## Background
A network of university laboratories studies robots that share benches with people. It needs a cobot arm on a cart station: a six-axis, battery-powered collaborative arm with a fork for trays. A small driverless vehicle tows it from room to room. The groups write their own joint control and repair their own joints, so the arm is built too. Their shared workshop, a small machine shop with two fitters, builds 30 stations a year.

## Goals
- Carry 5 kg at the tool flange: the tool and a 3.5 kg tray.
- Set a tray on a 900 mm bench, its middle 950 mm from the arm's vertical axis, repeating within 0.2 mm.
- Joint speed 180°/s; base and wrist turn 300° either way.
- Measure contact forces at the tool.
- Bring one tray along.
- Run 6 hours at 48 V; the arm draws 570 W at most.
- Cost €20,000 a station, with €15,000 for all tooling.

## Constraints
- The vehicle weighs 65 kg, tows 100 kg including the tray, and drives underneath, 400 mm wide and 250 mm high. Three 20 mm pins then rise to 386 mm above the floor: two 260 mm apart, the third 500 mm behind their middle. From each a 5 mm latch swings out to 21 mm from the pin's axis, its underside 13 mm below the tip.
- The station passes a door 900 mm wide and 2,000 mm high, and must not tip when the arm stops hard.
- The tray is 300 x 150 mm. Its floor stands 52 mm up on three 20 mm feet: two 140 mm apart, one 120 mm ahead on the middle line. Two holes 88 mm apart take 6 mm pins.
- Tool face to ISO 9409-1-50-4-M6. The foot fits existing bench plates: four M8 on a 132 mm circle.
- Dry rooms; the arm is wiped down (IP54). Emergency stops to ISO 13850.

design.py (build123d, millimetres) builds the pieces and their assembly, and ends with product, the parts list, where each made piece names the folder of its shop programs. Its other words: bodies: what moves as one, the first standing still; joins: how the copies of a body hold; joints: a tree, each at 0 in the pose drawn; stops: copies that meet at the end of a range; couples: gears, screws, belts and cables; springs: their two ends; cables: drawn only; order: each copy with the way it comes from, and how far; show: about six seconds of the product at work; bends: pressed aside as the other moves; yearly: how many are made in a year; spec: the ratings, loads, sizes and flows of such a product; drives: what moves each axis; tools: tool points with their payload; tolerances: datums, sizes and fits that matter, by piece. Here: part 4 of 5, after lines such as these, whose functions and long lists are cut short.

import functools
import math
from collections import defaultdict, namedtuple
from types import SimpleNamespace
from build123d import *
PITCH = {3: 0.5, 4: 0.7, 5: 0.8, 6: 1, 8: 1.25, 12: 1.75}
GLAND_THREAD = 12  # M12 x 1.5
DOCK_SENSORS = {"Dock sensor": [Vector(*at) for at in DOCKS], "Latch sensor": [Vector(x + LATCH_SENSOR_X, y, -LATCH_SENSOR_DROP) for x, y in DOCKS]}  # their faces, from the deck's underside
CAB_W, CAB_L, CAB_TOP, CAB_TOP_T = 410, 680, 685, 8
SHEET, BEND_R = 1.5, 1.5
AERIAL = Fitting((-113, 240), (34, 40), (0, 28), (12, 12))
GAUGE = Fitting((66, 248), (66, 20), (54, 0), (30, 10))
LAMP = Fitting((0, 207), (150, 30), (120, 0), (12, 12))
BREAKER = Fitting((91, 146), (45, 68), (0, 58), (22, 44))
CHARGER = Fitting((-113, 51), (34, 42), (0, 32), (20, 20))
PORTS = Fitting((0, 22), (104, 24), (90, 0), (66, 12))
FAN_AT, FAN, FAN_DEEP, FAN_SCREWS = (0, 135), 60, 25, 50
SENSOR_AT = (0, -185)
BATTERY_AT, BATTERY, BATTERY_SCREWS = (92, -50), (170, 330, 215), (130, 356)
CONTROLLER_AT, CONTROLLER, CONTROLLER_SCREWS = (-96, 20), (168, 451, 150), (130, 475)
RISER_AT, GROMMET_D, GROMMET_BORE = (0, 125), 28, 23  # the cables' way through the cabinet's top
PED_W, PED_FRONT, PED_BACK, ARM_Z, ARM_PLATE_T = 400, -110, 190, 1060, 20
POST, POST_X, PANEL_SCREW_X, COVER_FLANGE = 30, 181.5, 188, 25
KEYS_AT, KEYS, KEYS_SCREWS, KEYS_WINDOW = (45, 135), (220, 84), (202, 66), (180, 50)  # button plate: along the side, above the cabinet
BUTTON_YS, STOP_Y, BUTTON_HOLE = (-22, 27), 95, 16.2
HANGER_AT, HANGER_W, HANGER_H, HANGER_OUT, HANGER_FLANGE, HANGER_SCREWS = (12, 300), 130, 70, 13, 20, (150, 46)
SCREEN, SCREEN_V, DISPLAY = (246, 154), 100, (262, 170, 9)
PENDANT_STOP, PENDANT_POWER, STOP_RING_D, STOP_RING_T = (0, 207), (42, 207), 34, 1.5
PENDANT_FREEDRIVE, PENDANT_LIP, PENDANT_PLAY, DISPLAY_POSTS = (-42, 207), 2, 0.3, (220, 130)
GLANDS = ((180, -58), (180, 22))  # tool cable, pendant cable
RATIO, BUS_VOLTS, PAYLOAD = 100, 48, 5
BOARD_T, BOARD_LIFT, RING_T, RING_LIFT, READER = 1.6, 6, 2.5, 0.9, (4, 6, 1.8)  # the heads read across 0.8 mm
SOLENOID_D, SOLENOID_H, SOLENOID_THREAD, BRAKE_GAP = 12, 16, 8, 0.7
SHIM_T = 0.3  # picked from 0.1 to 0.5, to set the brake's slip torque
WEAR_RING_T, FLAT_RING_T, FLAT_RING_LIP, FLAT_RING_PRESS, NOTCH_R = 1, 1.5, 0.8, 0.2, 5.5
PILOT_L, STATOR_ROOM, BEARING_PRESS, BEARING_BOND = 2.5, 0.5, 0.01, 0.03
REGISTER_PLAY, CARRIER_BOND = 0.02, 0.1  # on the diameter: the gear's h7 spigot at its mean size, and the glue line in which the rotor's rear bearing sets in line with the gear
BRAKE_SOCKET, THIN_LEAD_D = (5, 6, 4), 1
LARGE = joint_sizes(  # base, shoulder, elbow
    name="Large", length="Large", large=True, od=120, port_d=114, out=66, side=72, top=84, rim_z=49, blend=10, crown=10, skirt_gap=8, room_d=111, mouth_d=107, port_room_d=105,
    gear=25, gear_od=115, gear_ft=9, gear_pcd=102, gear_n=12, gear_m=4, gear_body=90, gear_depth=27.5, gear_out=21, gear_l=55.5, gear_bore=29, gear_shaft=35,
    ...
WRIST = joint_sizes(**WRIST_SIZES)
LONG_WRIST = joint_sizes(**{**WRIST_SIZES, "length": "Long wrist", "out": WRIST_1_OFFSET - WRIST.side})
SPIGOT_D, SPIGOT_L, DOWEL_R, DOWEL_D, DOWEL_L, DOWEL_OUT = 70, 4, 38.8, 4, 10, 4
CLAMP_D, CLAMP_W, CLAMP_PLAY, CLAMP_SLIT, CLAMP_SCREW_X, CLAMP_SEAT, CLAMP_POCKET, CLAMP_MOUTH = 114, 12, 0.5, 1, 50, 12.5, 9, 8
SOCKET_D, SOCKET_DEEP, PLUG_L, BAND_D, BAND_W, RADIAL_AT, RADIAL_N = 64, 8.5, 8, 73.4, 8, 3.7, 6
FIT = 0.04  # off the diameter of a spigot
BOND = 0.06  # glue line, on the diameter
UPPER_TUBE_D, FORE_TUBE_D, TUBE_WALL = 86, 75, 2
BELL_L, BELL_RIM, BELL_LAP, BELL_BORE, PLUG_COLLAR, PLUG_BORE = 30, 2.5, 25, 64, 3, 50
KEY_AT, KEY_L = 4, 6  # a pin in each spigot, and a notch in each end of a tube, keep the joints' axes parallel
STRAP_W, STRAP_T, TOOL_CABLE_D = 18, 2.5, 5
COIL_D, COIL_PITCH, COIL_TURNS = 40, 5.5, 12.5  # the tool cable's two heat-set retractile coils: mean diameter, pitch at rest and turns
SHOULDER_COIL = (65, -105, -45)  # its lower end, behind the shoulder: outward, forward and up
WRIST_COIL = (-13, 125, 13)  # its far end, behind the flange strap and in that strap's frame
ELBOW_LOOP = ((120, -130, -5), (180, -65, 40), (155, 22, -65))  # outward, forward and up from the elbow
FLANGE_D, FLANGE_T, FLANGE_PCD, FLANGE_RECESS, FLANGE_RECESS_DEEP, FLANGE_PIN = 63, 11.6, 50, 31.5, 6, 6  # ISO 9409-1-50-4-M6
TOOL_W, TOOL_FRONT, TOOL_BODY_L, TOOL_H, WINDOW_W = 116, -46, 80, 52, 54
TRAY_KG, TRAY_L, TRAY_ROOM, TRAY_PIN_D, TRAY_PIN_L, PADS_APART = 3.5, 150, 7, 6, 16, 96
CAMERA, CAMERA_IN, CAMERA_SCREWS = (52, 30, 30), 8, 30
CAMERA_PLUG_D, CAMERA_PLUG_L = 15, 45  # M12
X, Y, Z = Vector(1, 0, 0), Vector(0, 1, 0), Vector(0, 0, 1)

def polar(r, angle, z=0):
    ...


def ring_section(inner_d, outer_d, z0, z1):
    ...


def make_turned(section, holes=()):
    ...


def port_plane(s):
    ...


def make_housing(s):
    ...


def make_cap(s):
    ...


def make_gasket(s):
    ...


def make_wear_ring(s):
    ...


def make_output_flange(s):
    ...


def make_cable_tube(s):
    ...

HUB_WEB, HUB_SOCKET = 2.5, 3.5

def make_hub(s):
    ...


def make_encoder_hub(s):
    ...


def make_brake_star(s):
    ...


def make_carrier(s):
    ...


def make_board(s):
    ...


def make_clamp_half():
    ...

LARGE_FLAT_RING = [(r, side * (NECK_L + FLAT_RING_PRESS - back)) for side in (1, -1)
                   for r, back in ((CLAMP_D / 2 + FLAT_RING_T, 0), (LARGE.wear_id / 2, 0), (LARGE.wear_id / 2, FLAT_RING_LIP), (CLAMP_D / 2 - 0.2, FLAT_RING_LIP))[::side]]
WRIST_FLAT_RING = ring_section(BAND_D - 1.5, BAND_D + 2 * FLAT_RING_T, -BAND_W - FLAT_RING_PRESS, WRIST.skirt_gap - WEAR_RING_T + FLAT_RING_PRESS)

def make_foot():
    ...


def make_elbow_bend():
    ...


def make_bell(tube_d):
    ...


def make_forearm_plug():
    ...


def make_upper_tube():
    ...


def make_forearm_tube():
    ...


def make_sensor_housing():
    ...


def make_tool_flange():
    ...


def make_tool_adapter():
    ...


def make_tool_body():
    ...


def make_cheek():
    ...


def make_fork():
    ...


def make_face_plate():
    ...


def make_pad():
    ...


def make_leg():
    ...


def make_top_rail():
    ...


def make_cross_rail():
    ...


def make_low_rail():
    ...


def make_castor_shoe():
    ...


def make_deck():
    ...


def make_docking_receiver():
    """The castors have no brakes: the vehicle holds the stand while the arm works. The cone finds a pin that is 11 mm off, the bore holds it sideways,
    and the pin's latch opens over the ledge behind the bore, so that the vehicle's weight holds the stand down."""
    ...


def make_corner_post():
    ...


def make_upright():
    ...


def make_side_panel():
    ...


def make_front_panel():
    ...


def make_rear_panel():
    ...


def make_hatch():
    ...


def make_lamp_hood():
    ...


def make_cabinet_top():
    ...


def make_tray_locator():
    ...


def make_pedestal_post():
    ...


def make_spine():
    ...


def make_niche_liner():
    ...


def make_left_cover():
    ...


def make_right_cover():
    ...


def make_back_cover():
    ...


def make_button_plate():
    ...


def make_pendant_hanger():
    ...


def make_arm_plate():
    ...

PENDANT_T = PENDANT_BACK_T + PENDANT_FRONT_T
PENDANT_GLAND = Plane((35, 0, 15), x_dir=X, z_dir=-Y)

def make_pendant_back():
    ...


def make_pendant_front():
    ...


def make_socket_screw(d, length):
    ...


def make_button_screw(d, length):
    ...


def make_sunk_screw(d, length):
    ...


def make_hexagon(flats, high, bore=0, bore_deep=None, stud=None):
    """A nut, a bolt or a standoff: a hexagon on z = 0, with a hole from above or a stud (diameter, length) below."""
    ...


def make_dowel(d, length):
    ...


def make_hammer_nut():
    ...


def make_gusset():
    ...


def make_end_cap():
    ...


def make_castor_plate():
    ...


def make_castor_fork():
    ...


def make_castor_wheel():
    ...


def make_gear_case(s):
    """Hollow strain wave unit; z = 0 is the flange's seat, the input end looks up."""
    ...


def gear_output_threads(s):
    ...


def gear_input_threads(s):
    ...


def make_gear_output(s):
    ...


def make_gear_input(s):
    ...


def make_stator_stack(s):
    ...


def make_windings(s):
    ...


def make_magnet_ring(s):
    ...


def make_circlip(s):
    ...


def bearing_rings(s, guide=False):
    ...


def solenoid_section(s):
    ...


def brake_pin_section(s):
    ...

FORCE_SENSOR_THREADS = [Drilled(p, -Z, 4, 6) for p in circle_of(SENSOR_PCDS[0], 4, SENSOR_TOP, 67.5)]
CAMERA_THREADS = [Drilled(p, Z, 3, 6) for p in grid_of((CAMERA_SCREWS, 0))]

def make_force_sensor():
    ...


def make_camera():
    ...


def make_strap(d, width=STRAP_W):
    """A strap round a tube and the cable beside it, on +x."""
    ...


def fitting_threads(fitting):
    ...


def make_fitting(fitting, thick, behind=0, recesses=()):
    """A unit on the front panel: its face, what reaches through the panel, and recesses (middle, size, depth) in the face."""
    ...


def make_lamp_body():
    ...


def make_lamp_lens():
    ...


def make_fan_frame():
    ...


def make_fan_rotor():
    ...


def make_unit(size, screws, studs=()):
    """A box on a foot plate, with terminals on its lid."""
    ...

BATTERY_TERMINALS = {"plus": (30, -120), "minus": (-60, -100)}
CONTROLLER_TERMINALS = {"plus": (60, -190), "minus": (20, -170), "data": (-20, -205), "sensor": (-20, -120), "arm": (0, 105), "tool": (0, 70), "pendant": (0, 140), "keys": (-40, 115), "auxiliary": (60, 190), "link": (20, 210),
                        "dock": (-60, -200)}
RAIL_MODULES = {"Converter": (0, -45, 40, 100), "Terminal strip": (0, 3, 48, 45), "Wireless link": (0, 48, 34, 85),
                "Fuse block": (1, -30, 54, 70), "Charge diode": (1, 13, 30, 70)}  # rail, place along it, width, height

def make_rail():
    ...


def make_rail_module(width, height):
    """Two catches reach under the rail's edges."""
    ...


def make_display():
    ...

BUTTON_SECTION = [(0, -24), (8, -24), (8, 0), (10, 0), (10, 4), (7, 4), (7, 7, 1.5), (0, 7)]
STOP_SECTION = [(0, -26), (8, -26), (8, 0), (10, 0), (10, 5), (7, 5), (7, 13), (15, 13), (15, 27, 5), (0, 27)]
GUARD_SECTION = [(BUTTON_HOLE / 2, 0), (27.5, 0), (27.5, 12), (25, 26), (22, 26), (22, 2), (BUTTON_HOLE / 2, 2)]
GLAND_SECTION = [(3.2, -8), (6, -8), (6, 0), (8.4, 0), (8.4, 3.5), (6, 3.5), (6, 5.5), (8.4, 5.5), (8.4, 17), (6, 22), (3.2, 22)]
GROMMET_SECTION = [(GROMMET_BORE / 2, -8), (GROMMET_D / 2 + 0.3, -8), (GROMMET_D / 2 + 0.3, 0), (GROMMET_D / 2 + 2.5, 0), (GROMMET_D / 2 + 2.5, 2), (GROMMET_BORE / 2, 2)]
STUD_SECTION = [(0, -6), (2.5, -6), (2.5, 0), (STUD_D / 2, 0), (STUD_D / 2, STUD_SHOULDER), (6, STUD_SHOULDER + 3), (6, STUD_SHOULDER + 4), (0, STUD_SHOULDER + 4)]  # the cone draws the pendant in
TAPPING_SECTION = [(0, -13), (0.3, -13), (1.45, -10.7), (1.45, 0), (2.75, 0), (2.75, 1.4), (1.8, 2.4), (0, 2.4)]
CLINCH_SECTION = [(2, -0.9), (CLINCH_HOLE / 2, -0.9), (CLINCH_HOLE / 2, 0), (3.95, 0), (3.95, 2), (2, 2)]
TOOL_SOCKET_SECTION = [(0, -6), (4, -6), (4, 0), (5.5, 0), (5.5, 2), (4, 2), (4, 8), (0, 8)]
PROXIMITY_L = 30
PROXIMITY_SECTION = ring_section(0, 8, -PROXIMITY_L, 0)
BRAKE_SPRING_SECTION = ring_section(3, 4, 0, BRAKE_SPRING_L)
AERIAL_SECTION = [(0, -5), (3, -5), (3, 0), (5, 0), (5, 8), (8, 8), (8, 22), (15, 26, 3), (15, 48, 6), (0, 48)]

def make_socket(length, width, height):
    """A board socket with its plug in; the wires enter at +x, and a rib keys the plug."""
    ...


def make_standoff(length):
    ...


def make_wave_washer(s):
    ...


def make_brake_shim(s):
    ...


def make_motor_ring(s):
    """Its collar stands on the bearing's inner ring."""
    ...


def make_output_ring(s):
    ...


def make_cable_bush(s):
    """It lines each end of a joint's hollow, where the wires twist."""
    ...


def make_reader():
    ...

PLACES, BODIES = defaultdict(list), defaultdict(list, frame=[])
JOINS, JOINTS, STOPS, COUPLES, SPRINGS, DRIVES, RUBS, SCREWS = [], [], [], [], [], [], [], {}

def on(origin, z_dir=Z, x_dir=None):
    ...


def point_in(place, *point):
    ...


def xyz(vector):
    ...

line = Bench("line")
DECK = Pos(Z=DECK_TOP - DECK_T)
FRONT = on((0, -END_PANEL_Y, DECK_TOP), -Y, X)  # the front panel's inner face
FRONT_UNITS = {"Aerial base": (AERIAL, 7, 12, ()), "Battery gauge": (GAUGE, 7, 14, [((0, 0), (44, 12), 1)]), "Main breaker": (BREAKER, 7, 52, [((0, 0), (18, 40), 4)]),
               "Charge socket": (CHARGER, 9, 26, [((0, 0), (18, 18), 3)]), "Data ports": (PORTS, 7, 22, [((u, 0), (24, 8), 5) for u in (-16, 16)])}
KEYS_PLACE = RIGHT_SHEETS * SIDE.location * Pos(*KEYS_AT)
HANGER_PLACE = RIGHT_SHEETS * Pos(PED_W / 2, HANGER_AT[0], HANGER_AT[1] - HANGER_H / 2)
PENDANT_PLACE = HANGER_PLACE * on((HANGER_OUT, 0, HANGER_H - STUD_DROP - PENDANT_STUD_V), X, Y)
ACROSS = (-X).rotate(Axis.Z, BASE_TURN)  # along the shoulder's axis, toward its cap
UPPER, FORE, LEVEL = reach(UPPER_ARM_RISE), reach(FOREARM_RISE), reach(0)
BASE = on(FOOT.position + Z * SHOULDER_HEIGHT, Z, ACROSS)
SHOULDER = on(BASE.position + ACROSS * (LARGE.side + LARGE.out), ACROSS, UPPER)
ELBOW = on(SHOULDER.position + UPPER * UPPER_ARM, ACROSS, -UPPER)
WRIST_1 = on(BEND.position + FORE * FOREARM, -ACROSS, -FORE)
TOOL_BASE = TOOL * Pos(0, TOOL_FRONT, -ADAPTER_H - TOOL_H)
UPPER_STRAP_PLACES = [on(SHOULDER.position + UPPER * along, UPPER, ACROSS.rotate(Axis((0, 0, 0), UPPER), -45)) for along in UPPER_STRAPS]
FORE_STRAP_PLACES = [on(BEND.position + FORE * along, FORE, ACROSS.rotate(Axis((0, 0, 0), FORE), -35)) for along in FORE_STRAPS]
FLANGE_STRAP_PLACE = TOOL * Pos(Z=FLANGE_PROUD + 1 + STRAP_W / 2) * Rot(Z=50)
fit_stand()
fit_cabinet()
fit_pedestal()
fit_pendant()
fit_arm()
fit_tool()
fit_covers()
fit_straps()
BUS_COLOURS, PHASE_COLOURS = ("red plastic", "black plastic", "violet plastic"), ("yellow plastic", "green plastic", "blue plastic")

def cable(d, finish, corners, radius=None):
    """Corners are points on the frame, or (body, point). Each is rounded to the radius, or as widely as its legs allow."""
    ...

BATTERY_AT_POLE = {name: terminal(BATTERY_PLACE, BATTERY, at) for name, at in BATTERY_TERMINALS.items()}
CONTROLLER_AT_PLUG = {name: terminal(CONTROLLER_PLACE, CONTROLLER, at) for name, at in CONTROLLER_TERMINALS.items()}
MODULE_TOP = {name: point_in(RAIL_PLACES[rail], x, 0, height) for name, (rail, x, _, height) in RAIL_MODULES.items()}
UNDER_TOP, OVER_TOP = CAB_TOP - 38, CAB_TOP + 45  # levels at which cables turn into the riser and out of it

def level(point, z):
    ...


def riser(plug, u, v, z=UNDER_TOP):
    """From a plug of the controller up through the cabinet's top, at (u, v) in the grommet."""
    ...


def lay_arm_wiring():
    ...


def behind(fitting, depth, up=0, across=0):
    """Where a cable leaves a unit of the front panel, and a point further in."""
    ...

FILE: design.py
def lay_station_wiring():
    depth = {fitting: deep for fitting, _, deep, _ in FRONT_UNITS.values()}
    pole, plug, top = BATTERY_AT_POLE, CONTROLLER_AT_PLUG, MODULE_TOP

    def drop(point, z):
        return [level(point, z), point]

    upper, lower = behind(BREAKER, depth[BREAKER], 12), behind(BREAKER, depth[BREAKER], -12)
    cable(6, "red plastic", [*upper, level(upper[1], 655), *drop(pole["plus"], 655)], 22)
    cable(6, "red plastic", [*lower, Vector(plug["plus"].X, lower[1].Y, 590), *drop(plug["plus"], 610)], 22)
    cable(6, "black plastic", [*drop(pole["minus"], 650)[::-1], *drop(plug["minus"], 650)], 22)
    fuses, diode = top["Fuse block"], top["Charge diode"]
    for finish, start, end, z in zip(BUS_COLOURS, (plug["plus"], plug["minus"]), (fuses + Vector(-10, 18), fuses + Vector(-18, 18)), (590, 600)):  # the switched side feeds the fuse block
        cable(5, finish, [*drop(start + Vector(4, -4), z)[::-1], *drop(end, z)], 18)
    cable(4, "red plastic", [*drop(fuses + Vector(12, 12), 495)[::-1], *drop(diode + Y * 12, 495)], 13)
    for finish, across, end, z in zip(BUS_COLOURS, (4, -4), (diode - Y * 15, fuses + Vector(-18, -20)), (490, 484)):
        charge = behind(CHARGER, depth[CHARGER], across=across)
        cable(4, finish, [*charge, level(charge[1], z), *drop(end, z)], 14)
    gauge, ports = (behind(fitting, depth[fitting]) for fitting in (GAUGE, PORTS))
    cable(3, "grey plastic", [*gauge, level(gauge[1], fuses.Z)], 12)
    for channel, faces in enumerate(DOCK_SENSORS.values()):
        for k, face in enumerate(faces):  # the front pairs rise ahead of the controller, the rear pair comes over its lid
            sensor, end, low, high = point_in(DECK, face + Z * PROXIMITY_L), plug["dock"] + Vector(4 * k - 4, math.copysign(3, face.Y) * (1 - 2 * channel)), 440 + 8 * k + 4 * channel, 580 + 5 * channel
            riser_foot = Vector(end.X, -234 - 4 * channel, low)
            way = [level(sensor, low), riser_foot, level(riser_foot, high)] if face.Y < 0 else [level(sensor, high + 10), Vector(end.X, face.Y, high + 10)]
            cable(3, "grey plastic", [sensor, *way, *drop(end, way[-1].Z)], 12)
    cable(5, "blue plastic", [*ports, Vector(-60, ports[1].Y + 25, 590), *drop(plug["data"], 590)], 18)
    sensor = Vector(*SENSOR_AT, CAB_TOP - PROXIMITY_L)
    cable(3, "grey plastic", [sensor, level(sensor, 625), *drop(plug["sensor"], 625)], 12)
    aerial, lamp = behind(AERIAL, depth[AERIAL]), behind(LAMP, 6 - SHEET)
    fan_plus, fan_minus = ([point_in(FRONT, FAN_AT[0] + across, FAN_AT[1] + FAN / 2 + up, 6 - FAN_DEEP) for up in (0, 20)] for across in (15, 18))
    for d, finish, start, x, end in ((3, "black plastic", aerial, 150, top["Wireless link"] + Y * 10), (3, "white plastic", lamp, 100, top["Terminal strip"] + X * 5),
                                     (2, "red plastic", fan_plus, 108, top["Terminal strip"] + X * 13), (2, "black plastic", fan_minus, 111, top["Terminal strip"] + X * 16)):
        cable(d, finish, [*start, Vector(x - 60, -250, 668 - d), Vector(x + 45, -110, 640), Vector(x, 150, 640), *drop(end, 640)], 20)
    for finish, aside in zip(BUS_COLOURS, (Y * -1.5, Y * 1.5)):  # plus and minus
        for start, end, z in ((plug["auxiliary"], top["Converter"] - Y * 10, 580), (top["Converter"] + Y * 10, top["Terminal strip"] + Vector(-12, 10), 525),
                              (top["Terminal strip"] + Vector(5, -14), top["Wireless link"] - Y * 14, 510)):
            cable(2, finish, [*drop(start + aside, z + aside.Y)[::-1], *drop(end + aside, z + aside.Y)], 12)
    cable(5, "blue plastic", [*drop(plug["link"], 600)[::-1], *drop(top["Wireless link"] + Vector(-8, 0), 600)], 18)
    aisle = POST_X - 2  # between the niche and the right cover
    for d, finish, (u, v), y, depth in ((4, "yellow plastic", (7, 4), STOP_Y, SHEET + 2 + STOP_SECTION[0][1]), (2.5, "grey plastic", (-6, 5), BUTTON_YS[1], SHEET + BUTTON_SECTION[0][1]), (2.5, "grey plastic", (-8, 1), BUTTON_YS[0], SHEET + BUTTON_SECTION[0][1])):
        back = point_in(KEYS_PLACE, y - KEYS_AT[0], 0, depth + 8)
        cable(d, finish, [*riser("keys", u, v, UNDER_TOP + v), Vector(aisle - 20, RISER_AT[1] - 20 + v, OVER_TOP + 15), Vector(back.X, y, OVER_TOP + 30 + v), back - Z * 8], 16)
    gland, plug_in = Vector(*GLANDS[1], ARM_Z), PENDANT_PLACE * PENDANT_GLAND.location
    # The pendant's cable is 3.6 m long, so that its user stands outside the arm's reach; four turns hang on the hanger, behind the pendant
    over, coil = point_in(HANGER_PLACE, 0, 0, HANGER_H), []
    for x, turn in ((3.2, 1), (3.2, 0), (9.6, 0), (9.6, 1)):
        out, high = 122 + 6.4 * turn, 3.2 + 6.4 * turn
        coil += [over + Vector(x, y, z) for y, z in ((out, -135 - high), (-out, -135 - high), (-out, high), (out - 6.4 * (x < 5) * turn + 6.4 * (x > 5), high))]
    arch = [gland + Vector(*p) for p in ((0, 0, 22), (0, 0, 48), (23.2, 119, 48))]
    loop = [gland + Vector(*p) for p in ((29.6, 195, -75), (50, 190, -200), (48, 130, -295))]
    cable(6, "black rubber", [*riser("pendant", 3, -7, UNDER_TOP - 12), Vector(aisle - 30, 100, 900), Vector(aisle, 60, 950), gland - Z * 70, gland - Z * 22, *arch, *coil, *loop,
                              ("pendant", point_in(plug_in, 0, 0, 95)), ("pendant", point_in(plug_in, 0, 0, 70 - SCREEN_V))], 55)
    for u, v in (PENDANT_STOP, PENDANT_POWER, PENDANT_FREEDRIVE):
        cable(2, "grey plastic", [("pendant", point_in(PENDANT_PLACE, u, y, PENDANT_T / 2)) for y in (v - 8, SCREEN_V + 20)])


def lay_tool_cable():
    """A polyurethane spiral cable with straight lengths and a screwed-on plug at each end. The gland and each strap hold it fast.
    One coil stretches as base and shoulder turn, the other as the three wrists do, each through its whole range; the elbow has a plain loop."""
    def by(place, across, forward, up):
        return place.position + ACROSS * across + LEVEL * forward + Z * up

    def along(straps, d, body, before, after):
        return [(body, point_in(place, (d + TOOL_CABLE_D) / 2, 0, z)) for place, z in zip(straps, (-before, after))]

    def coil(body, place):
        """It winds up z of place; the cable comes in along -y and leaves along +y."""
        return [(body, point_in(place, polar(COIL_D / math.sqrt(2), -45 - 90 * k, COIL_PITCH * k / 4))) for k in range(round(4 * COIL_TURNS))]

    gland, beside = Vector(*GLANDS[0], ARM_Z), (WRIST.port_d + TOOL_CABLE_D) / 2
    shoulder_coil = coil("shoulder", on(by(SHOULDER, *SHOULDER_COIL), Z, ACROSS + LEVEL))
    wrist_coil = coil("second wrist", FLANGE_STRAP_PLACE * on(WRIST_COIL, -Y, -Z))
    middle, far, high = WRIST_COIL
    to_coil = [("second wrist", point_in(FLANGE_STRAP_PLACE, middle + COIL_D, y, high - COIL_D / 2)) for y in (55, far + COIL_PITCH / 2)]
    from_coil = [("tool", point_in(FLANGE_STRAP_PLACE, beside, y, high + COIL_D / 2)) for y in (far - COIL_TURNS * COIL_PITCH, 0)]
    flange = [("tool", point_in(FLANGE_STRAP_PLACE, beside, 0, z)) for z in (STRAP_W / 2, -STRAP_W / 2, -30)]
    camera = [("tool", point_in(TOOL_BASE, p)) for p in ((12, 135, TOOL_H), (0, 120, CAMERA[2] / 2), (0, CAMERA_IN + CAMERA[1] + CAMERA_PLUG_L, CAMERA[2] / 2))]
    cable(TOOL_CABLE_D, "black rubber", [
        *riser("tool", -5, -6, UNDER_TOP - 22), Vector(POST_X - 40, 100, 860), Vector(POST_X - 8, 70, 880), Vector(POST_X - 8, -20, 920), gland - Z * 70, gland - Z * 22, gland + Z * 22, gland + Z * 42,
        by(BASE, -10, 105, -135), ("shoulder", by(BASE, 85, 60, -85)), *shoulder_coil, ("upper arm", by(SHOULDER, 10, -65, 55)), ("upper arm", by(SHOULDER, 38, -10, 105)),
        *along(UPPER_STRAP_PLACES, UPPER_TUBE_D, "upper arm", 20, 22), *(("upper arm", by(ELBOW, *corner)) for corner in ELBOW_LOOP), ("forearm", by(ELBOW, -40, 75, -42)),
        *along(FORE_STRAP_PLACES, FORE_TUBE_D, "forearm", 30, 25), ("forearm", by(WRIST_1, 25, 52, 48)), ("first wrist", by(WRIST_1, 15, 55, -85)), *to_coil, *wrist_coil, *from_coil, *flange, *camera])


lay_arm_wiring()
lay_station_wiring()
lay_tool_cable()


def copies(piece, shape):
    return [place * shape for place in PLACES[piece]]


if __name__ == "__main__":
    assembly = Compound(children=[
        *copies("Top rail", make_top_rail()),  # Top rail
        *copies("Leg", make_leg()),  # Leg
        *copies("End cap", make_end_cap()),  # End cap
        *copies("Low rail", make_low_rail()),  # Low rail
        *copies("Hammer nut", make_hammer_nut()),  # Hammer nut
        *copies("Gusset", make_gusset()),  # Gusset
        *copies("Castor shoe", make_castor_shoe()),  # Castor shoe
        *copies("Castor plate", make_castor_plate()),  # Castor plate
        *copies("Castor fork", make_castor_fork()),  # Castor fork
        *copies("Castor wheel", make_castor_wheel()),  # Castor wheel
        *copies("Castor bolt", make_hexagon(13, 5.3, stud=(8, 12))),  # Castor bolt
        *copies("Cross rail", make_cross_rail()),  # Cross rail
        *copies("Deck", make_deck()),  # Deck
        *copies("Corner post", make_corner_post()),  # Corner post
        *copies("Upright", make_upright()),  # Upright
        *copies("Docking receiver", make_docking_receiver()),  # Docking receiver
        *copies("Dock sensor", make_turned(PROXIMITY_SECTION)),  # Dock sensor
        *copies("Latch sensor", make_turned(PROXIMITY_SECTION)),  # Latch sensor
        *copies("Top-hat rail", make_rail()),  # Top-hat rail
        *copies("Converter", make_rail_module(*RAIL_MODULES["Converter"][2:])),  # Converter
        *copies("Terminal strip", make_rail_module(*RAIL_MODULES["Terminal strip"][2:])),  # Terminal strip
        *copies("Wireless link", make_rail_module(*RAIL_MODULES["Wireless link"][2:])),  # Wireless link
        *copies("Fuse block", make_rail_module(*RAIL_MODULES["Fuse block"][2:])),  # Fuse block
        *copies("Charge diode", make_rail_module(*RAIL_MODULES["Charge diode"][2:])),  # Charge diode
        *copies("Battery", make_unit(BATTERY, BATTERY_SCREWS, BATTERY_TERMINALS.values())),  # Battery
        *copies("Controller", make_unit(CONTROLLER, CONTROLLER_SCREWS, CONTROLLER_TERMINALS.values())),  # Controller
        *copies("Front panel", make_front_panel()),  # Front panel
        *copies("Clinch nut", make_turned(CLINCH_SECTION)),  # Clinch nut
        *copies("Hatch", make_hatch()),  # Hatch
        *copies("Aerial base", make_fitting(*FRONT_UNITS["Aerial base"])),  # Aerial base
        *copies("Aerial", make_turned(AERIAL_SECTION)),  # Aerial
        *copies("Battery gauge", make_fitting(*FRONT_UNITS["Battery gauge"])),  # Battery gauge
        *copies("Main breaker", make_fitting(*FRONT_UNITS["Main breaker"])),  # Main breaker
        *copies("Charge socket", make_fitting(*FRONT_UNITS["Charge socket"])),  # Charge socket
        *copies("Data ports", make_fitting(*FRONT_UNITS["Data ports"])),  # Data ports
        *copies("Lamp hood", make_lamp_hood()),  # Lamp hood
        *copies("Lamp body", make_lamp_body()),  # Lamp body
        *copies("Lamp lens", make_lamp_lens()),  # Lamp lens
        *copies("Fan frame", make_fan_frame()),  # Fan frame
        *copies("Fan rotor", make_fan_rotor()),  # Fan rotor
        *copies("Lock nut", make_hexagon(7, 5, 4)),  # Lock nut
        *copies("Rear panel", make_rear_panel()),  # Rear panel
        *copies("Cabinet top", make_cabinet_top()),  # Cabinet top
        *copies("Pedestal post", make_pedestal_post()),  # Pedestal post
        *copies("Spine", make_spine()),  # Spine
        *copies("Tray locator", make_tray_locator()),  # Tray locator
        *copies("Tray sensor", make_turned(PROXIMITY_SECTION)),  # Tray sensor
        *copies("Sensor nut", make_hexagon(13, 4, 8)),  # Sensor nut
        *copies("Grommet", make_turned(GROMMET_SECTION)),  # Grommet
        *copies("Button plate", make_button_plate()),  # Button plate
        *copies("Start button", make_turned(BUTTON_SECTION)),  # Start button
        *copies("Button nut", make_hexagon(19, 2.5, 16)),  # Button nut
        *copies("Halt button", make_turned(BUTTON_SECTION)),  # Halt button
        *copies("Stop guard", make_turned(GUARD_SECTION)),  # Stop guard
        *copies("Stop ring", make_turned(ring_section(BUTTON_HOLE, STOP_RING_D, 0, STOP_RING_T))),  # Stop ring
        *copies("Emergency stop", make_turned(STOP_SECTION)),  # Emergency stop
        *copies("Right cover", make_right_cover()),  # Right cover
        *copies("Pendant hanger", make_pendant_hanger()),  # Pendant hanger
        *copies("Left cover", make_left_cover()),  # Left cover
        *copies("Niche liner", make_niche_liner()),  # Niche liner
        *copies("Arm plate", make_arm_plate()),  # Arm plate
        *copies("Cable gland", make_turned(GLAND_SECTION)),  # Cable gland
        *copies("Foot dowel", make_dowel(8, 20)),  # Foot dowel
        *copies("Pendant front", make_pendant_front()),  # Pendant front
        *copies("Display", make_display()),  # Display
        *copies("Power button", make_turned(BUTTON_SECTION)),  # Power button
        *copies("Freedrive button", make_turned(BUTTON_SECTION)),  # Freedrive button
        *copies("Pendant back", make_pendant_back()),  # Pendant back
        *copies("Insert", make_turned(ring_section(5, 6, -7, 0))),  # Insert
        *copies("Hanging stud", make_turned(STUD_SECTION)),  # Hanging stud
        *copies("Gland nut", make_hexagon(15, 2.8, GLAND_THREAD)),  # Gland nut
        *copies("Tapping screw", make_turned(TAPPING_SECTION)),  # Tapping screw
        *copies("Foot", make_foot()),  # Foot
        *copies("Large housing", make_housing(LARGE)),  # Large housing
        *copies("Large stator", make_stator_stack(LARGE)),  # Large stator
        *copies("Large windings", make_windings(LARGE)),  # Large windings
        *copies("Large gear case", make_gear_case(LARGE)),  # Large gear case
        *copies("Large gear input", make_gear_input(LARGE)),  # Large gear input
        *copies("Large gear output", make_gear_output(LARGE)),  # Large gear output
        *copies("Large wear ring", make_wear_ring(LARGE)),  # Large wear ring
        *copies("Large hub", make_hub(LARGE)),  # Large hub
        *copies("Large magnet ring", make_magnet_ring(LARGE)),  # Large magnet ring
        *copies("Large brake star", make_brake_star(LARGE)),  # Large brake star
        *copies("Large wave washer", make_wave_washer(LARGE)),  # Large wave washer
        *copies("Large brake shim", make_brake_shim(LARGE)),  # Large brake shim
        *copies("Large circlip", make_circlip(LARGE)),  # Large circlip
        *copies("Large carrier", make_carrier(LARGE)),  # Large carrier
        *copies("Large bearing inner ring", make_turned(bearing_rings(LARGE)[0])),  # Large bearing inner ring
        *copies("Large bearing outer ring", make_turned(bearing_rings(LARGE)[1])),  # Large bearing outer ring
        *copies("Large motor encoder ring", make_motor_ring(LARGE)),  # Large motor encoder ring
        *copies("Large brake solenoid", make_turned(solenoid_section(LARGE))),  # Large brake solenoid
        *copies("Large brake pin", make_turned(brake_pin_section(LARGE))),  # Large brake pin
        *copies("Large brake spring", make_turned(BRAKE_SPRING_SECTION)),  # Large brake spring
        *copies("Large output flange", make_output_flange(LARGE)),  # Large output flange
        *copies("Large cable tube", make_cable_tube(LARGE)),  # Large cable tube
        *copies("Large cable bush", make_cable_bush(LARGE)),  # Large cable bush
        *copies("Dowel", make_dowel(DOWEL_D, DOWEL_L)),  # Dowel

        *copies("Large output encoder ring", make_output_ring(LARGE)),  # Large output encoder ring
        *copies("Large encoder hub", make_encoder_hub(LARGE)),  # Large encoder hub
        *copies("Large guide bearing inner ring", make_turned(bearing_rings(LARGE, guide=True)[0])),  # Large guide bearing inner ring
        *copies("Large guide bearing outer ring", make_turned(bearing_rings(LARGE, guide=True)[1])),  # Large guide bearing outer ring
        *copies("Board standoff", make_standoff(BOARD_LIFT)),  # Board standoff
        *copies("Large drive board", make_board(LARGE)),  # Large drive board
        *copies("Encoder reader", make_reader()),  # Encoder reader
        *copies("Large board socket", make_socket(*LARGE.socket)),  # Large board socket
        *copies("Large motor socket", make_socket(*LARGE.motor_socket)),  # Large motor socket
        *copies("Brake socket", make_socket(*BRAKE_SOCKET)),  # Brake socket
        *copies("Large cap standoff", make_standoff(LARGE.post_h)),  # Large cap standoff
        *copies("Clamp half", make_clamp_half()),  # Clamp half
        *copies("Large flat ring", make_turned(LARGE_FLAT_RING)),  # Large flat ring
        *copies("Upper tube", make_upper_tube()),  # Upper tube
        *copies("Upper bell", make_bell(UPPER_TUBE_D)),  # Upper bell
        *copies("Tube pin", make_dowel(DOWEL_D, KEY_L)),  # Tube pin
        *copies("Elbow bend", make_elbow_bend()),  # Elbow bend
        *copies("Forearm tube", make_forearm_tube()),  # Forearm tube
        *copies("Forearm bell", make_bell(FORE_TUBE_D)),  # Forearm bell
        *copies("Forearm plug", make_forearm_plug()),  # Forearm plug
        *copies("Long wrist housing", make_housing(LONG_WRIST)),  # Long wrist housing
        *copies("Wrist stator", make_stator_stack(WRIST)),  # Wrist stator
        *copies("Wrist windings", make_windings(WRIST)),  # Wrist windings
        *copies("Wrist gear case", make_gear_case(WRIST)),  # Wrist gear case
        *copies("Wrist gear input", make_gear_input(WRIST)),  # Wrist gear input
        *copies("Wrist gear output", make_gear_output(WRIST)),  # Wrist gear output
        *copies("Wrist wear ring", make_wear_ring(WRIST)),  # Wrist wear ring
        *copies("Long wrist hub", make_hub(LONG_WRIST)),  # Long wrist hub
        *copies("Wrist magnet ring", make_magnet_ring(WRIST)),  # Wrist magnet ring
        *copies("Wrist brake star", make_brake_star(WRIST)),  # Wrist brake star
        *copies("Wrist wave washer", make_wave_washer(WRIST)),  # Wrist wave washer
        *copies("Wrist brake shim", make_brake_shim(WRIST)),  # Wrist brake shim
        *copies("Wrist circlip", make_circlip(WRIST)),  # Wrist circlip
        *copies("Wrist carrier", make_carrier(WRIST)),  # Wrist carrier
        *copies("Wrist bearing inner ring", make_turned(bearing_rings(WRIST)[0])),  # Wrist bearing inner ring
        *copies("Wrist bearing outer ring", make_turned(bearing_rings(WRIST)[1])),  # Wrist bearing outer ring
        *copies("Wrist motor encoder ring", make_motor_ring(WRIST)),  # Wrist motor encoder ring
        *copies("Wrist brake solenoid", make_turned(solenoid_section(WRIST))),  # Wrist brake solenoid
        *copies("Wrist brake pin", make_turned(brake_pin_section(WRIST))),  # Wrist brake pin
        *copies("Wrist brake spring", make_turned(BRAKE_SPRING_SECTION)),  # Wrist brake spring
        *copies("Wrist output flange", make_output_flange(WRIST)),  # Wrist output flange
        *copies("Long wrist cable tube", make_cable_tube(LONG_WRIST)),  # Long wrist cable tube
        *copies("Wrist cable bush", make_cable_bush(WRIST)),  # Wrist cable bush
        *copies("Wrist output encoder ring", make_output_ring(WRIST)),  # Wrist output encoder ring
        *copies("Wrist encoder hub", make_encoder_hub(WRIST)),  # Wrist encoder hub
        *copies("Wrist guide bearing inner ring", make_turned(bearing_rings(WRIST, guide=True)[0])),  # Wrist guide bearing inner ring
        *copies("Wrist guide bearing outer ring", make_turned(bearing_rings(WRIST, guide=True)[1])),  # Wrist guide bearing outer ring
        *copies("Wrist drive board", make_board(WRIST)),  # Wrist drive board
        *copies("Wrist board socket", make_socket(*WRIST.socket)),  # Wrist board socket
        *copies("Wrist motor socket", make_socket(*WRIST.motor_socket)),  # Wrist motor socket
        *copies("Wrist cap standoff", make_standoff(WRIST.post_h)),  # Wrist cap standoff
        *copies("Wrist flat ring", make_turned(WRIST_FLAT_RING)),  # Wrist flat ring
        *copies("Wrist housing", make_housing(WRIST)),  # Wrist housing
        *copies("Wrist hub", make_hub(WRIST)),  # Wrist hub
        *copies("Wrist cable tube", make_cable_tube(WRIST)),  # Wrist cable tube
        *copies("Tool flange", make_tool_flange()),  # Tool flange
        *copies("Force sensor", make_force_sensor()),  # Force sensor
        *copies("Sensor housing", make_sensor_housing()),  # Sensor housing
        *copies("Tool socket", make_turned(TOOL_SOCKET_SECTION)),  # Tool socket
        *copies("Tool dowel", make_dowel(FLANGE_PIN, 12)),  # Tool dowel
        *copies("Tool adapter", make_tool_adapter()),  # Tool adapter
        *copies("Tool body", make_tool_body()),  # Tool body
        *copies("Cheek", make_cheek()),  # Cheek
        *copies("Fork", make_fork()),  # Fork
        *copies("Pad", make_pad()),  # Pad
        *copies("Tray pin", make_dowel(TRAY_PIN_D, TRAY_PIN_L)),  # Tray pin
        *copies("Face plate", make_face_plate()),  # Face plate
        *copies("Camera", make_camera()),  # Camera
        *copies("Large gasket", make_gasket(LARGE)),  # Large gasket
        *copies("Large cap", make_cap(LARGE)),  # Large cap
        *copies("Wrist gasket", make_gasket(WRIST)),  # Wrist gasket
        *copies("Wrist cap", make_cap(WRIST)),  # Wrist cap
        *copies("Back cover", make_back_cover()),  # Back cover
        *copies("Side panel", make_side_panel()),  # Side panel
        *copies("Upper strap", make_strap(UPPER_TUBE_D)),  # Upper strap
        *copies("Forearm strap", make_strap(FORE_TUBE_D)),  # Forearm strap
        *copies("Flange strap", make_strap(WRIST.port_d)),  # Flange strap
        *copies("Button screw M3x6", make_button_screw(3, 6)),  # Button screw M3x6
        *copies("Button screw M4x10", make_button_screw(4, 10)),  # Button screw M4x10
        *copies("Button screw M4x16", make_button_screw(4, 16)),  # Button screw M4x16
        *copies("Button screw M4x35", make_button_screw(4, 35)),  # Button screw M4x35
        *copies("Button screw M4x6", make_button_screw(4, 6)),  # Button screw M4x6
        *copies("Button screw M6x10", make_button_screw(6, 10)),  # Button screw M6x10
        *copies("Countersunk screw M3x10", make_sunk_screw(3, 10)),  # Countersunk screw M3x10
        *copies("Countersunk screw M3x10, thread lock", make_sunk_screw(3, 10)),  # Countersunk screw M3x10, thread lock
        *copies("Countersunk screw M4x12", make_sunk_screw(4, 12)),  # Countersunk screw M4x12
        *copies("Countersunk screw M6x16", make_sunk_screw(6, 16)),  # Countersunk screw M6x16
        *copies("Countersunk screw M6x20", make_sunk_screw(6, 20)),  # Countersunk screw M6x20
        *copies("Countersunk screw M6x35", make_sunk_screw(6, 35)),  # Countersunk screw M6x35
        *copies("Countersunk screw M8x25", make_sunk_screw(8, 25)),  # Countersunk screw M8x25
        *copies("Countersunk screw M8x40", make_sunk_screw(8, 40)),  # Countersunk screw M8x40
        *copies("Socket screw M3x10, thread lock", make_socket_screw(3, 10)),  # Socket screw M3x10, thread lock
        *copies("Socket screw M3x12", make_socket_screw(3, 12)),  # Socket screw M3x12
        *copies("Socket screw M3x12, thread lock", make_socket_screw(3, 12)),  # Socket screw M3x12, thread lock
        *copies("Socket screw M3x22, thread lock", make_socket_screw(3, 22)),  # Socket screw M3x22, thread lock
        *copies("Socket screw M3x6", make_socket_screw(3, 6)),  # Socket screw M3x6
        *copies("Socket screw M3x6, thread lock", make_socket_screw(3, 6)),  # Socket screw M3x6, thread lock
        *copies("Socket screw M3x8", make_socket_screw(3, 8)),  # Socket screw M3x8
        *copies("Socket screw M4x12", make_socket_screw(4, 12)),  # Socket screw M4x12
        *copies("Socket screw M4x12, thread lock", make_socket_screw(4, 12)),  # Socket screw M4x12, thread lock
        *copies("Socket screw M4x16", make_socket_screw(4, 16)),  # Socket screw M4x16
        *copies("Socket screw M4x16, thread lock", make_socket_screw(4, 16)),  # Socket screw M4x16, thread lock
        *copies("Socket screw M4x30, thread lock", make_socket_screw(4, 30)),  # Socket screw M4x30, thread lock
        *copies("Socket screw M4x8", make_socket_screw(4, 8)),  # Socket screw M4x8
        *copies("Socket screw M5x16", make_socket_screw(5, 16)),  # Socket screw M5x16
        *copies("Socket screw M5x25, thread lock", make_socket_screw(5, 25)),  # Socket screw M5x25, thread lock
        *copies("Socket screw M6x10", make_socket_screw(6, 10)),  # Socket screw M6x10
        *copies("Socket screw M6x12, thread lock", make_socket_screw(6, 12)),  # Socket screw M6x12, thread lock
        *copies("Socket screw M6x16", make_socket_screw(6, 16)),  # Socket screw M6x16
        *copies("Socket screw M6x8", make_socket_screw(6, 8)),  # Socket screw M6x8
        *copies("Socket screw M8x40", make_socket_screw(8, 40)),  # Socket screw M8x40
        *copies("Socket screw M8x45", make_socket_screw(8, 45)),  # Socket screw M8x45
    ])


# ================================================================ product
ALUMINIUM, PROFILE_ALLOY, SHEET_ALLOY, CASTING = "aluminium 6061-T6", "aluminium 6063-T6", "aluminium 5052-H32", "aluminium A356"  # the foundry delivers its castings aged to T6
BRIGHT, WHITE, GREY, HOUSING_GREY, BLUE, BLACK = "aluminium", "#eeeef2 paint", "#7d8a8c paint", "#62666e paint", "#9cc3e0", "#1c1c1e"
MADE = [(PROFILE_ALLOY, BRIGHT, ["Leg", "Top rail", "Cross rail", "Low rail"]),
        (PROFILE_ALLOY, f"{BLACK} paint", ["Corner post"]),
        (ALUMINIUM, "#b4b8c4 paint", ["Deck", "Cabinet top", "Arm plate"]),
        (ALUMINIUM, BRIGHT, ["Castor shoe", "Upright", "Pedestal post", "Spine", "Foot", "Upper tube", "Upper bell", "Forearm tube", "Forearm bell", "Forearm plug", "Sensor housing", "Tool flange", "Tool body", "Cheek", "Face plate",
                               "Large output flange", "Wrist output flange", "Large carrier", "Wrist carrier", "Large encoder hub", "Wrist encoder hub", "Large cable tube", "Wrist cable tube", "Long wrist cable tube"]),
        ("aluminium 7075-T6", BRIGHT, ["Clamp half", "Fork"]),
        (ALUMINIUM, f"{BLACK} paint", ["Tool adapter"]),
        (SHEET_ALLOY, WHITE, ["Front panel", "Rear panel", "Side panel", "Hatch", "Lamp hood", "Niche liner"]),
        (SHEET_ALLOY, GREY, ["Right cover", "Left cover", "Back cover", "Button plate", "Pendant hanger"]),
        (CASTING, HOUSING_GREY, ["Large housing", "Wrist housing", "Long wrist housing", "Elbow bend"]),
        ("mild steel S235", "zinc steel", ["Docking receiver"]),
        ("steel C45", "steel", ["Large hub", "Wrist hub", "Long wrist hub"]),
        ("spring steel", "steel", ["Large brake star", "Wrist brake star"]),
        ("acetal (POM)", f"{BLACK} plastic", ["Tray locator"]),
        ("PTFE", "white plastic", ["Large wear ring", "Wrist wear ring"]),
        ("ASA", f"{BLUE} paint", ["Large cap", "Wrist cap"]),
        ("PETG", f"{BLUE} plastic", ["Pendant front"]),
        ("PETG", "#4a4d52 plastic", ["Pendant back"]),
        ("foam", "black rubber", ["Large gasket", "Wrist gasket"]),
        ("rubber EPDM", "#b9bcc0 rubber", ["Pad"]),
        ("FR4", "green", ["Large drive board", "Wrist drive board"])]


def thread(d, start, end, pitch=None, male=False):
    return {"male": male, "d": d, "pitch": pitch or PITCH[d], "from": xyz(Vector(start)), "to": xyz(Vector(end))}


def threads_in(holes):
    return [thread(hole.d, hole.at, hole.at + hole.along * hole.depth) for hole in holes]


def unit(name, material, finish, grams, threads=()):
    return {"bought": name, "material": material, "finish": finish, "grams": grams, **({"threads": list(threads)} if threads else {})}


def standoff(length):
    threads = [thread(3, (0, 0, 0), (0, 0, -6), male=True), thread(3, (0, 0, length), (0, 0, length - min(length - 1, 7)))]
    return unit(f"brass hexagon standoff M3, {length} long, with a 6 mm stud", "brass", "brass", 0.2 * length + 0.3, threads)


def joint_units(s, gear_nm, gear_grams, motor_nm, motor_grams, bearing, bearing_grams, guide, guide_grams, clip_grams):
    gear = f"strain wave reducer with hollow shaft and crossed roller bearing, high-torque series, size {s.gear}, ratio {RATIO}, {gear_nm[0]} N m average, {gear_nm[1]} N m peak"
    motor = f"frameless torque motor {s.stator_d} x {s.stack}, bore {s.rotor_bore}, {motor_nm} N m, 48 V, wound for 3000 rpm, with thermistor"
    bearing = f"sealed thin-section ball bearing {bearing}, {s.journal} x {s.bearing_d} x {s.bearing_w}"
    guide = f"shielded thin-section ball bearing {guide}, {s.guide_bore} x {s.guide_d} x {s.bearing_w}"
    solenoid = f"tubular pull solenoid 24 V 2 W, {SOLENOID_D} x {SOLENOID_H}, M8 x 0.75 nose, hardened {s.pin_d} mm pin, spring return, stroke {s.brake_stroke}"
    units = {"gear case": unit(gear, "alloy steel", "blackened steel", gear_grams[0]),
             "gear output": unit(gear, "alloy steel", "steel", gear_grams[1], threads_in(gear_output_threads(s))),
             "gear input": unit(gear, "alloy steel", "steel", gear_grams[2], threads_in(gear_input_threads(s))),
             "stator": unit(motor, "laminated silicon steel", "steel", motor_grams[0]),
             "windings": unit(motor, "copper, potted", "copper", motor_grams[1]),
             "magnet ring": unit(motor, "steel ring with neodymium magnets", "nickel", motor_grams[2]),
             "bearing inner ring": unit(bearing, "bearing steel", "steel", 0.45 * bearing_grams),
             "bearing outer ring": unit(bearing, "bearing steel", "steel", 0.55 * bearing_grams),
             "guide bearing inner ring": unit(guide, "bearing steel", "steel", 0.45 * guide_grams),
             "guide bearing outer ring": unit(guide, "bearing steel", "steel", 0.55 * guide_grams),
             "wave washer": unit(f"wave spring washer {s.journal} x {s.collar_d}, for {s.journal} mm shaft, {s.washer_form}, free height {s.washer_free}, {s.washer_n} N at {s.washer_t} mm, greased", "spring steel", "steel", 6.3 if s.large else 1.3),
             "brake shim": unit(f"shim ring DIN 988 {s.journal} x {s.shim_d} x {SHIM_T}, its thickness picked for a slip torque of {s.slip[0]} to {s.slip[1]} N m", "steel", "steel", 2.5 if s.large else 1.6),
             "circlip": {**unit(f"external circlip DIN 471 {s.journal} x {s.clip_t}", "spring steel", "blackened steel", clip_grams), "flexible": True},
             "brake solenoid": unit(solenoid, "steel and copper", "nickel", 11, [thread(SOLENOID_THREAD, (0, 0, 0), (0, 0, s.plate_z - s.carrier_z), 0.75, True)]),
             "brake pin": unit(solenoid, "hardened steel", "steel", 4 if s.large else 3),
             "brake spring": unit(solenoid, "spring steel", "steel", 0.1),
             "motor encoder ring": unit(f"magnetic encoder ring {s.motor_ring_d} x {s.journal}, incremental", "steel with a magnetised rim", "#3a302c plastic", 12 if s.large else 7),
             "output encoder ring": unit(f"magnetic encoder ring {s.output_ring_d} x {s.ring_bore}, absolute 19 bit", "steel with a magnetised rim", "#3a302c plastic", 10 if s.large else 4.5),
             "board socket": unit(f"keyed board socket with plug, 4 poles, {20 if s.large else 8} A", "PA66 and tinned brass", "white plastic", 2.5 if s.large else 0.7),
             "motor socket": unit(f"keyed board socket with plug, 3 poles of {20 if s.large else 8} A and 2 signal poles", "PA66 and tinned brass", "black plastic", 3 if s.large else 1),
             "cable bush": unit(f"push-in cable bush {s.tube_bore}, bore {s.tube_bore - 2 * s.bush_wall:g}", "rubber", "black rubber", 0.7 if s.large else 0.3),
             "cap standoff": standoff(s.post_h),
             "flat ring": unit(f"flat rubber sealing band {CLAMP_D if s.large else BAND_D} x {FLAT_RING_T}, EPDM", "rubber EPDM", "black rubber", 10 if s.large else 3.5)}
    return {f"{s.name} {piece}": entry for piece, entry in units.items()}


def panel_switch(name, colour, grams):
    return unit(name, "PA66", colour, grams, [thread(16, (0, 0, 0), (0, 0, -12), 1, True)])


def front_unit(name, fitting, finish, grams):
    return unit(name, "PA66 and zinc", finish, grams, threads_in(fitting_threads(fitting)))


CASTOR = "swivel castor 75 x 25 with polyurethane tread, plate 77 x 67, for 75 kg"
FAN_UNIT, LAMP_UNIT = "axial fan with brushless motor, 60 x 60 x 25, 24 V 2 W, 38 m3/h", "LED signal lamp 24 V 3 W, 40 x 170, wall mounted"
BOUGHT = {**{piece: {"bought": standard} for piece, standard in SCREWS.items()},
          **{piece: {"bought": standard} for piece, standard in (("Castor bolt", "ISO4017 M8x12"), ("Dowel", "ISO2338 4x10"), ("Foot dowel", "ISO2338 8x20"), ("Tool dowel", "ISO2338 6x12"), ("Clinch nut", "CLINCH M4"), ("Lock nut", "ISO10511 M4"),
                                                                 ("Tube pin", "ISO2338 4x6"), ("Tray pin", "ISO2338 6x16"), ("Insert", "INSERT M5x7"), ("Tapping screw", "TAPPING 2.9x13"))},
          **joint_units(LARGE, (140, 204), (1428, 420, 200), 2.15, (252, 205, 170), 6810, 52, 6807, 29, 9.8),
          **joint_units(WRIST, (14, 36), (483, 142, 68), 0.5, (68, 70, 54), 6706, 8, 6704, 6, 3.3),
          "Cable gland": {"bought": "GLAND M12", "finish": "black plastic"},
          "Board standoff": standoff(BOARD_LIFT),
          "Encoder reader": unit("magnetic encoder read head 3.3 V, surface mounted, for a gap of 0.3 to 1.3", "epoxy", "black plastic", 0.1),
          "Brake socket": unit("keyed board socket with plug, 2 poles, 2 A", "PA66 and tinned brass", "white plastic", 0.2),
          "Force sensor": unit("six-axis force and torque sensor 58 x 13 with tool interface, sealed to IP65, 50 N, 10 N m", "aluminium", BRIGHT, 85, threads_in(FORCE_SENSOR_THREADS)),
          "Tool socket": unit("M8 panel socket, 8 poles", "brass", "nickel", 5, [thread(8, (0, 0, 0), (0, 0, -6), 1, True)]),
          "Camera": unit("compact machine vision camera 52 x 30 x 30, 24 V 3 W, with M12 socket and screwed-on plug", "aluminium", "#55604f paint", 85, threads_in(CAMERA_THREADS)),
          **{f"{tube} strap": unit(f"hook-and-loop cable strap {STRAP_W} wide, for a {d} mm tube", "fabric", f"{BLACK} fabric", 6) for tube, d in (("Upper", UPPER_TUBE_D), ("Forearm", FORE_TUBE_D), ("Flange", WRIST.port_d))},
          "Hammer nut": unit("hammer nut for profile 30, slot 8, M6, steel", "steel", "zinc steel", 3.2, [thread(6, (0, 0, 1.6), (0, 0, -4.2))]),
          "Gusset": unit("corner gusset 28 x 28 for profile 30", "aluminium", BRIGHT, 17),
          "End cap": unit("end cap for profile 30 x 30", "PA6", "#c9ccd2 plastic", 3),
          "Castor plate": unit(CASTOR, "steel", "zinc steel", 153), "Castor fork": unit(CASTOR, "steel", "zinc steel", 194), "Castor wheel": unit(CASTOR, "polyurethane on nylon", "#b9b2a6 plastic", 87),
          "Battery": unit("lithium iron phosphate battery 48 V 40 Ah, 60 A, with protection board and thermistors", "cells in a steel case", "#2b2f36 paint", 16000),
          "Controller": unit("robot controller 48 V DC 600 W, 1000 W peak, with safety contactors, safeguard input and fused outputs", "aluminium and circuit boards", BRIGHT, 4300),
          "Top-hat rail": unit("top-hat rail EN 60715 35 x 7.5, 170 long", "steel", "zinc steel", 55),
          "Converter": unit("rail-mounted DC converter 48 V to 24 V 60 W", "PC", "#2f5d9b plastic", 220),
          "Terminal strip": unit("rail-mounted fused distribution block 24 V, 8 ways", "PA66 and tinned brass", "grey plastic", 90),
          "Fuse block": unit("rail-mounted fuse block 80 V DC, with a 20 A and a 1 A fuse and a return bar", "PA66 and tinned brass", "grey plastic", 130),
          "Charge diode": unit("rail-mounted ideal diode module 60 V 20 A", "PC", "dark grey plastic", 110),
          "Wireless link": unit("rail-mounted wireless Ethernet client 24 V 5 W", "PC", "dark grey plastic", 180),
          "Aerial base": front_unit("flanged aerial socket", AERIAL, "nickel", 35), "Aerial": unit("stub aerial 2.4 and 5 GHz, M6 stud", "ABS", f"{BLACK} plastic", 25, [thread(6, (0, 0, 0), (0, 0, -5), male=True)]),
          "Battery gauge": front_unit("battery gauge 48 V, bar display", GAUGE, "#85877c plastic", 20),
          "Main breaker": front_unit("panel circuit breaker and isolator 80 V DC 30 A, with flush bezel", BREAKER, "#77746a plastic", 110),
          "Charge socket": front_unit("flanged charge socket 48 V 20 A, 2 poles", CHARGER, "nickel", 45),
          "Data ports": front_unit("panel coupler, Ethernet and USB", PORTS, "#e4e4e8 plastic", 35),
          "Lamp body": front_unit(LAMP_UNIT, LAMP, "steel", 190), "Lamp lens": unit(LAMP_UNIT, "PC", "white plastic", 60),
          "Fan frame": unit(FAN_UNIT, "PBT", "black plastic", 38), "Fan rotor": unit(FAN_UNIT, "PBT", "black plastic", 26),
          **{piece: unit("inductive proximity switch M8 x 1, flush, 24 V", "brass", "nickel", 12, [thread(8, (0, 0, 0), (0, 0, -26), 1, True)]) for piece in ("Tray sensor", *DOCK_SENSORS)},
          "Sensor nut": unit("thin panel nut M8x1, hexagon 13, 4 thick, brass", "brass", "nickel", 3, [thread(8, (0, 0, 0), (0, 0, 4), 1)]),
          "Button nut": unit("thin panel nut M16x1, hexagon 19, 2.5 thick, brass", "brass", "nickel", 2.4, [thread(16, (0, 0, 0), (0, 0, 2.5), 1)]),
          "Gland nut": unit("thin panel nut M12x1.5, hexagon 15, 2.8 thick, brass", "brass", "nickel", 2, [thread(12, (0, 0, 0), (0, 0, 2.8), 1.5)]),
          "Grommet": unit("push-in cable bush 28, bore 23", "rubber", "black rubber", 3),
          "Start button": panel_switch("push button 16 mm, 1 NO, 24 V 1 A", "#14603a plastic", 9), "Halt button": panel_switch("push button 16 mm, 1 NC, 24 V 1 A", "#7a2420 plastic", 9),
          "Power button": panel_switch("lit push button 16 mm, 1 NO, 24 V 1 A", "#d5d9de plastic", 9), "Emergency stop": panel_switch("emergency stop 16 mm, turn to release, 2 NC, 24 V 1 A", "#c8381c plastic", 22),
          "Freedrive button": panel_switch("push button 16 mm, 2 NO, 24 V 1 A", "black plastic", 9),
          "Stop guard": unit("guard collar 55 x 26 for a 16 mm emergency stop", "PA6", "#e8772a plastic", 18),
          "Stop ring": unit(f"yellow backing ring {STOP_RING_D} x {STOP_RING_T} for a 16 mm emergency stop", "PA6", "#e6c419 plastic", 1.2),
          "Display": unit("12 inch touch display with its computer, 12 V 12 W", "glass and aluminium", "#ecebf5 plastic", 780),
          "Hanging stud": unit("shouldered hanging stud M5, shoulder 6 x 4, coned head", "steel", "zinc steel", 4, [thread(5, (0, 0, 0), (0, 0, -6), male=True)])}

GENERAL = "ISO 2768-mK"


COAXIAL, HUB_RUNOUT, LEVEL_BAND = 0.04, 0.025, 0.05  # the zone in which a seat's axis lies across two chuckings, and that of a hub's bearing seats; plus or minus on a face that sets a height


def fit(at, size, position=None):
    return {"at": xyz(Vector(at)), "size": size, **({"position": position} if position else {})}


def face_level(at):
    return {"at": xyz(Vector(at)), "place": LEVEL_BAND}


def drawing(seat, register, *features):
    """The face on which a piece seats and the fit that centres it are its datums."""
    return {"general": GENERAL, "datums": [xyz(Vector(seat)), register["at"]], "features": [register, *features]}


def hub_tolerances(s):
    middle = s.bearing_z + s.bearing_w / 2
    return drawing((0, s.input_pcd / 2, s.input_z), fit(((s.input_d + FIT) / 2, 0, s.input_z - HUB_SOCKET / 2), "H7"),
                   fit(((s.journal + BEARING_PRESS) / 2, 0, middle), "js6", HUB_RUNOUT), fit(((s.guide_d + BEARING_BOND) / 2, 0, middle), "H7", HUB_RUNOUT), fit(((s.rotor_bore - BOND) / 2, 0, s.stator_z + s.stack / 2), "h7", COAXIAL),
                   face_level(((s.guide_d + s.hub_bore) / 4, 0, s.bearing_z)), face_level((s.collar_d / 2 - 1, 0, s.star_z)), face_level((s.clip_groove / 2 + 0.4, 0, s.clip_z + s.clip_t + 0.1)))


def housing_tolerances(s):
    """The stator's seat centres the large carrier, the mouth above the ledge the wrist's."""
    mouth = [] if s.large else [fit((-s.mouth_d / 2, 0, s.ledge_z + 1), "H7", COAXIAL)]
    return drawing((-s.gear_pcd / 2, 0, s.seat_z), fit((-s.gear_body / 2, 0, s.seat_z + s.register / 2), "H7"), fit((-(s.stator_d + BOND) / 2, 0, s.stator_z + s.stack / 2), "H7", COAXIAL), *mouth,
                   face_level((-s.carrier_r, 0, s.ledge_z)), socket_fit(port_plane(s), SPIGOT_D if s.large else SOCKET_D))


def carrier_tolerances(s):
    pilot = (-(s.stator_d + BOND - FIT) / 2, 0, s.ledge_z - s.pilot_h / 2) if s.large else (-(s.mouth_d - FIT) / 2, 0, s.ledge_z + 2.5)
    seat = (s.bearing_d + CARRIER_BOND) / 2
    return drawing((-s.carrier_r, 0, s.ledge_z), fit(pilot, "h7"), fit((-seat, 0, s.bearing_z + s.bearing_w / 2), "H7", 0.02), face_level((0.5 - seat, 0, s.bearing_z)), face_level((-seat - 3, 0, s.carrier_z)))


def spigot_fit(large, position=None):
    """The spigot of a clamped or a screwed connection, whose faces meet at z = 0."""
    d, length = (SPIGOT_D, SPIGOT_L) if large else (SOCKET_D, PLUG_L)
    return fit(polar((d - FIT) / 2, 30, -length / 2), "h7", position)


def socket_fit(mouth, d=SPIGOT_D):
    return fit(mouth.from_local_coords(polar(d / 2, 30, -2)), "H7")


def output_flange_tolerances(s):
    pilot = fit((s.gear_shaft / 2 + 2.5 - FIT / 2, 0, s.flange_t + PILOT_L / 2), "h7")
    return drawing((s.output_pcd / 2, 0, s.flange_t), pilot, spigot_fit(s.large, COAXIAL), fit(((s.tube_d + BOND) / 2, 0, s.tube_seat + 1), "H8", COAXIAL), face_level(((SPIGOT_D if s.large else SOCKET_D) / 2 + 2, 0, 0)))


def tube_end_tolerances(tube_d, large):
    lap = fit((tube_d / 2 - TUBE_WALL - BOND / 2, 0, (BELL_L if large else PLUG_COLLAR) + BELL_LAP / 2), "h8", 0.05)
    return drawing(((SPIGOT_D if large else SOCKET_D) / 2 + 2, 0, 0), spigot_fit(large), lap)


def tube_tolerances(d, length):
    return drawing((d / 2 - 0.8, 0, 0), *(fit((d / 2 - TUBE_WALL, 0, z), "H8") for z in (BELL_LAP / 2, length - BELL_LAP / 2)))


def encoder_hub_tolerances(s):
    journal = [(s.guide_bore + BEARING_PRESS) / 2, 0, s.bearing_z + s.bearing_w / 2]
    return {"general": GENERAL, "datums": [[s.guide_bore / 2 + 0.5, 0, s.bearing_z], journal],
            "features": [{"at": journal, "size": "js6"}, {"at": [s.ring_bore / 2, 0, s.ring_z + RING_T / 2], "size": "h7", "position": 0.02}, {"at": [s.ring_bore / 2 + 1, 0, s.ring_z], "place": 0.05}]}


def pin_tolerances(datum, holes):
    return {"general": GENERAL, "datums": [datum], "features": [{"at": xyz(hole.at + hole.along * 2), "position": 0.02} for hole in holes]}
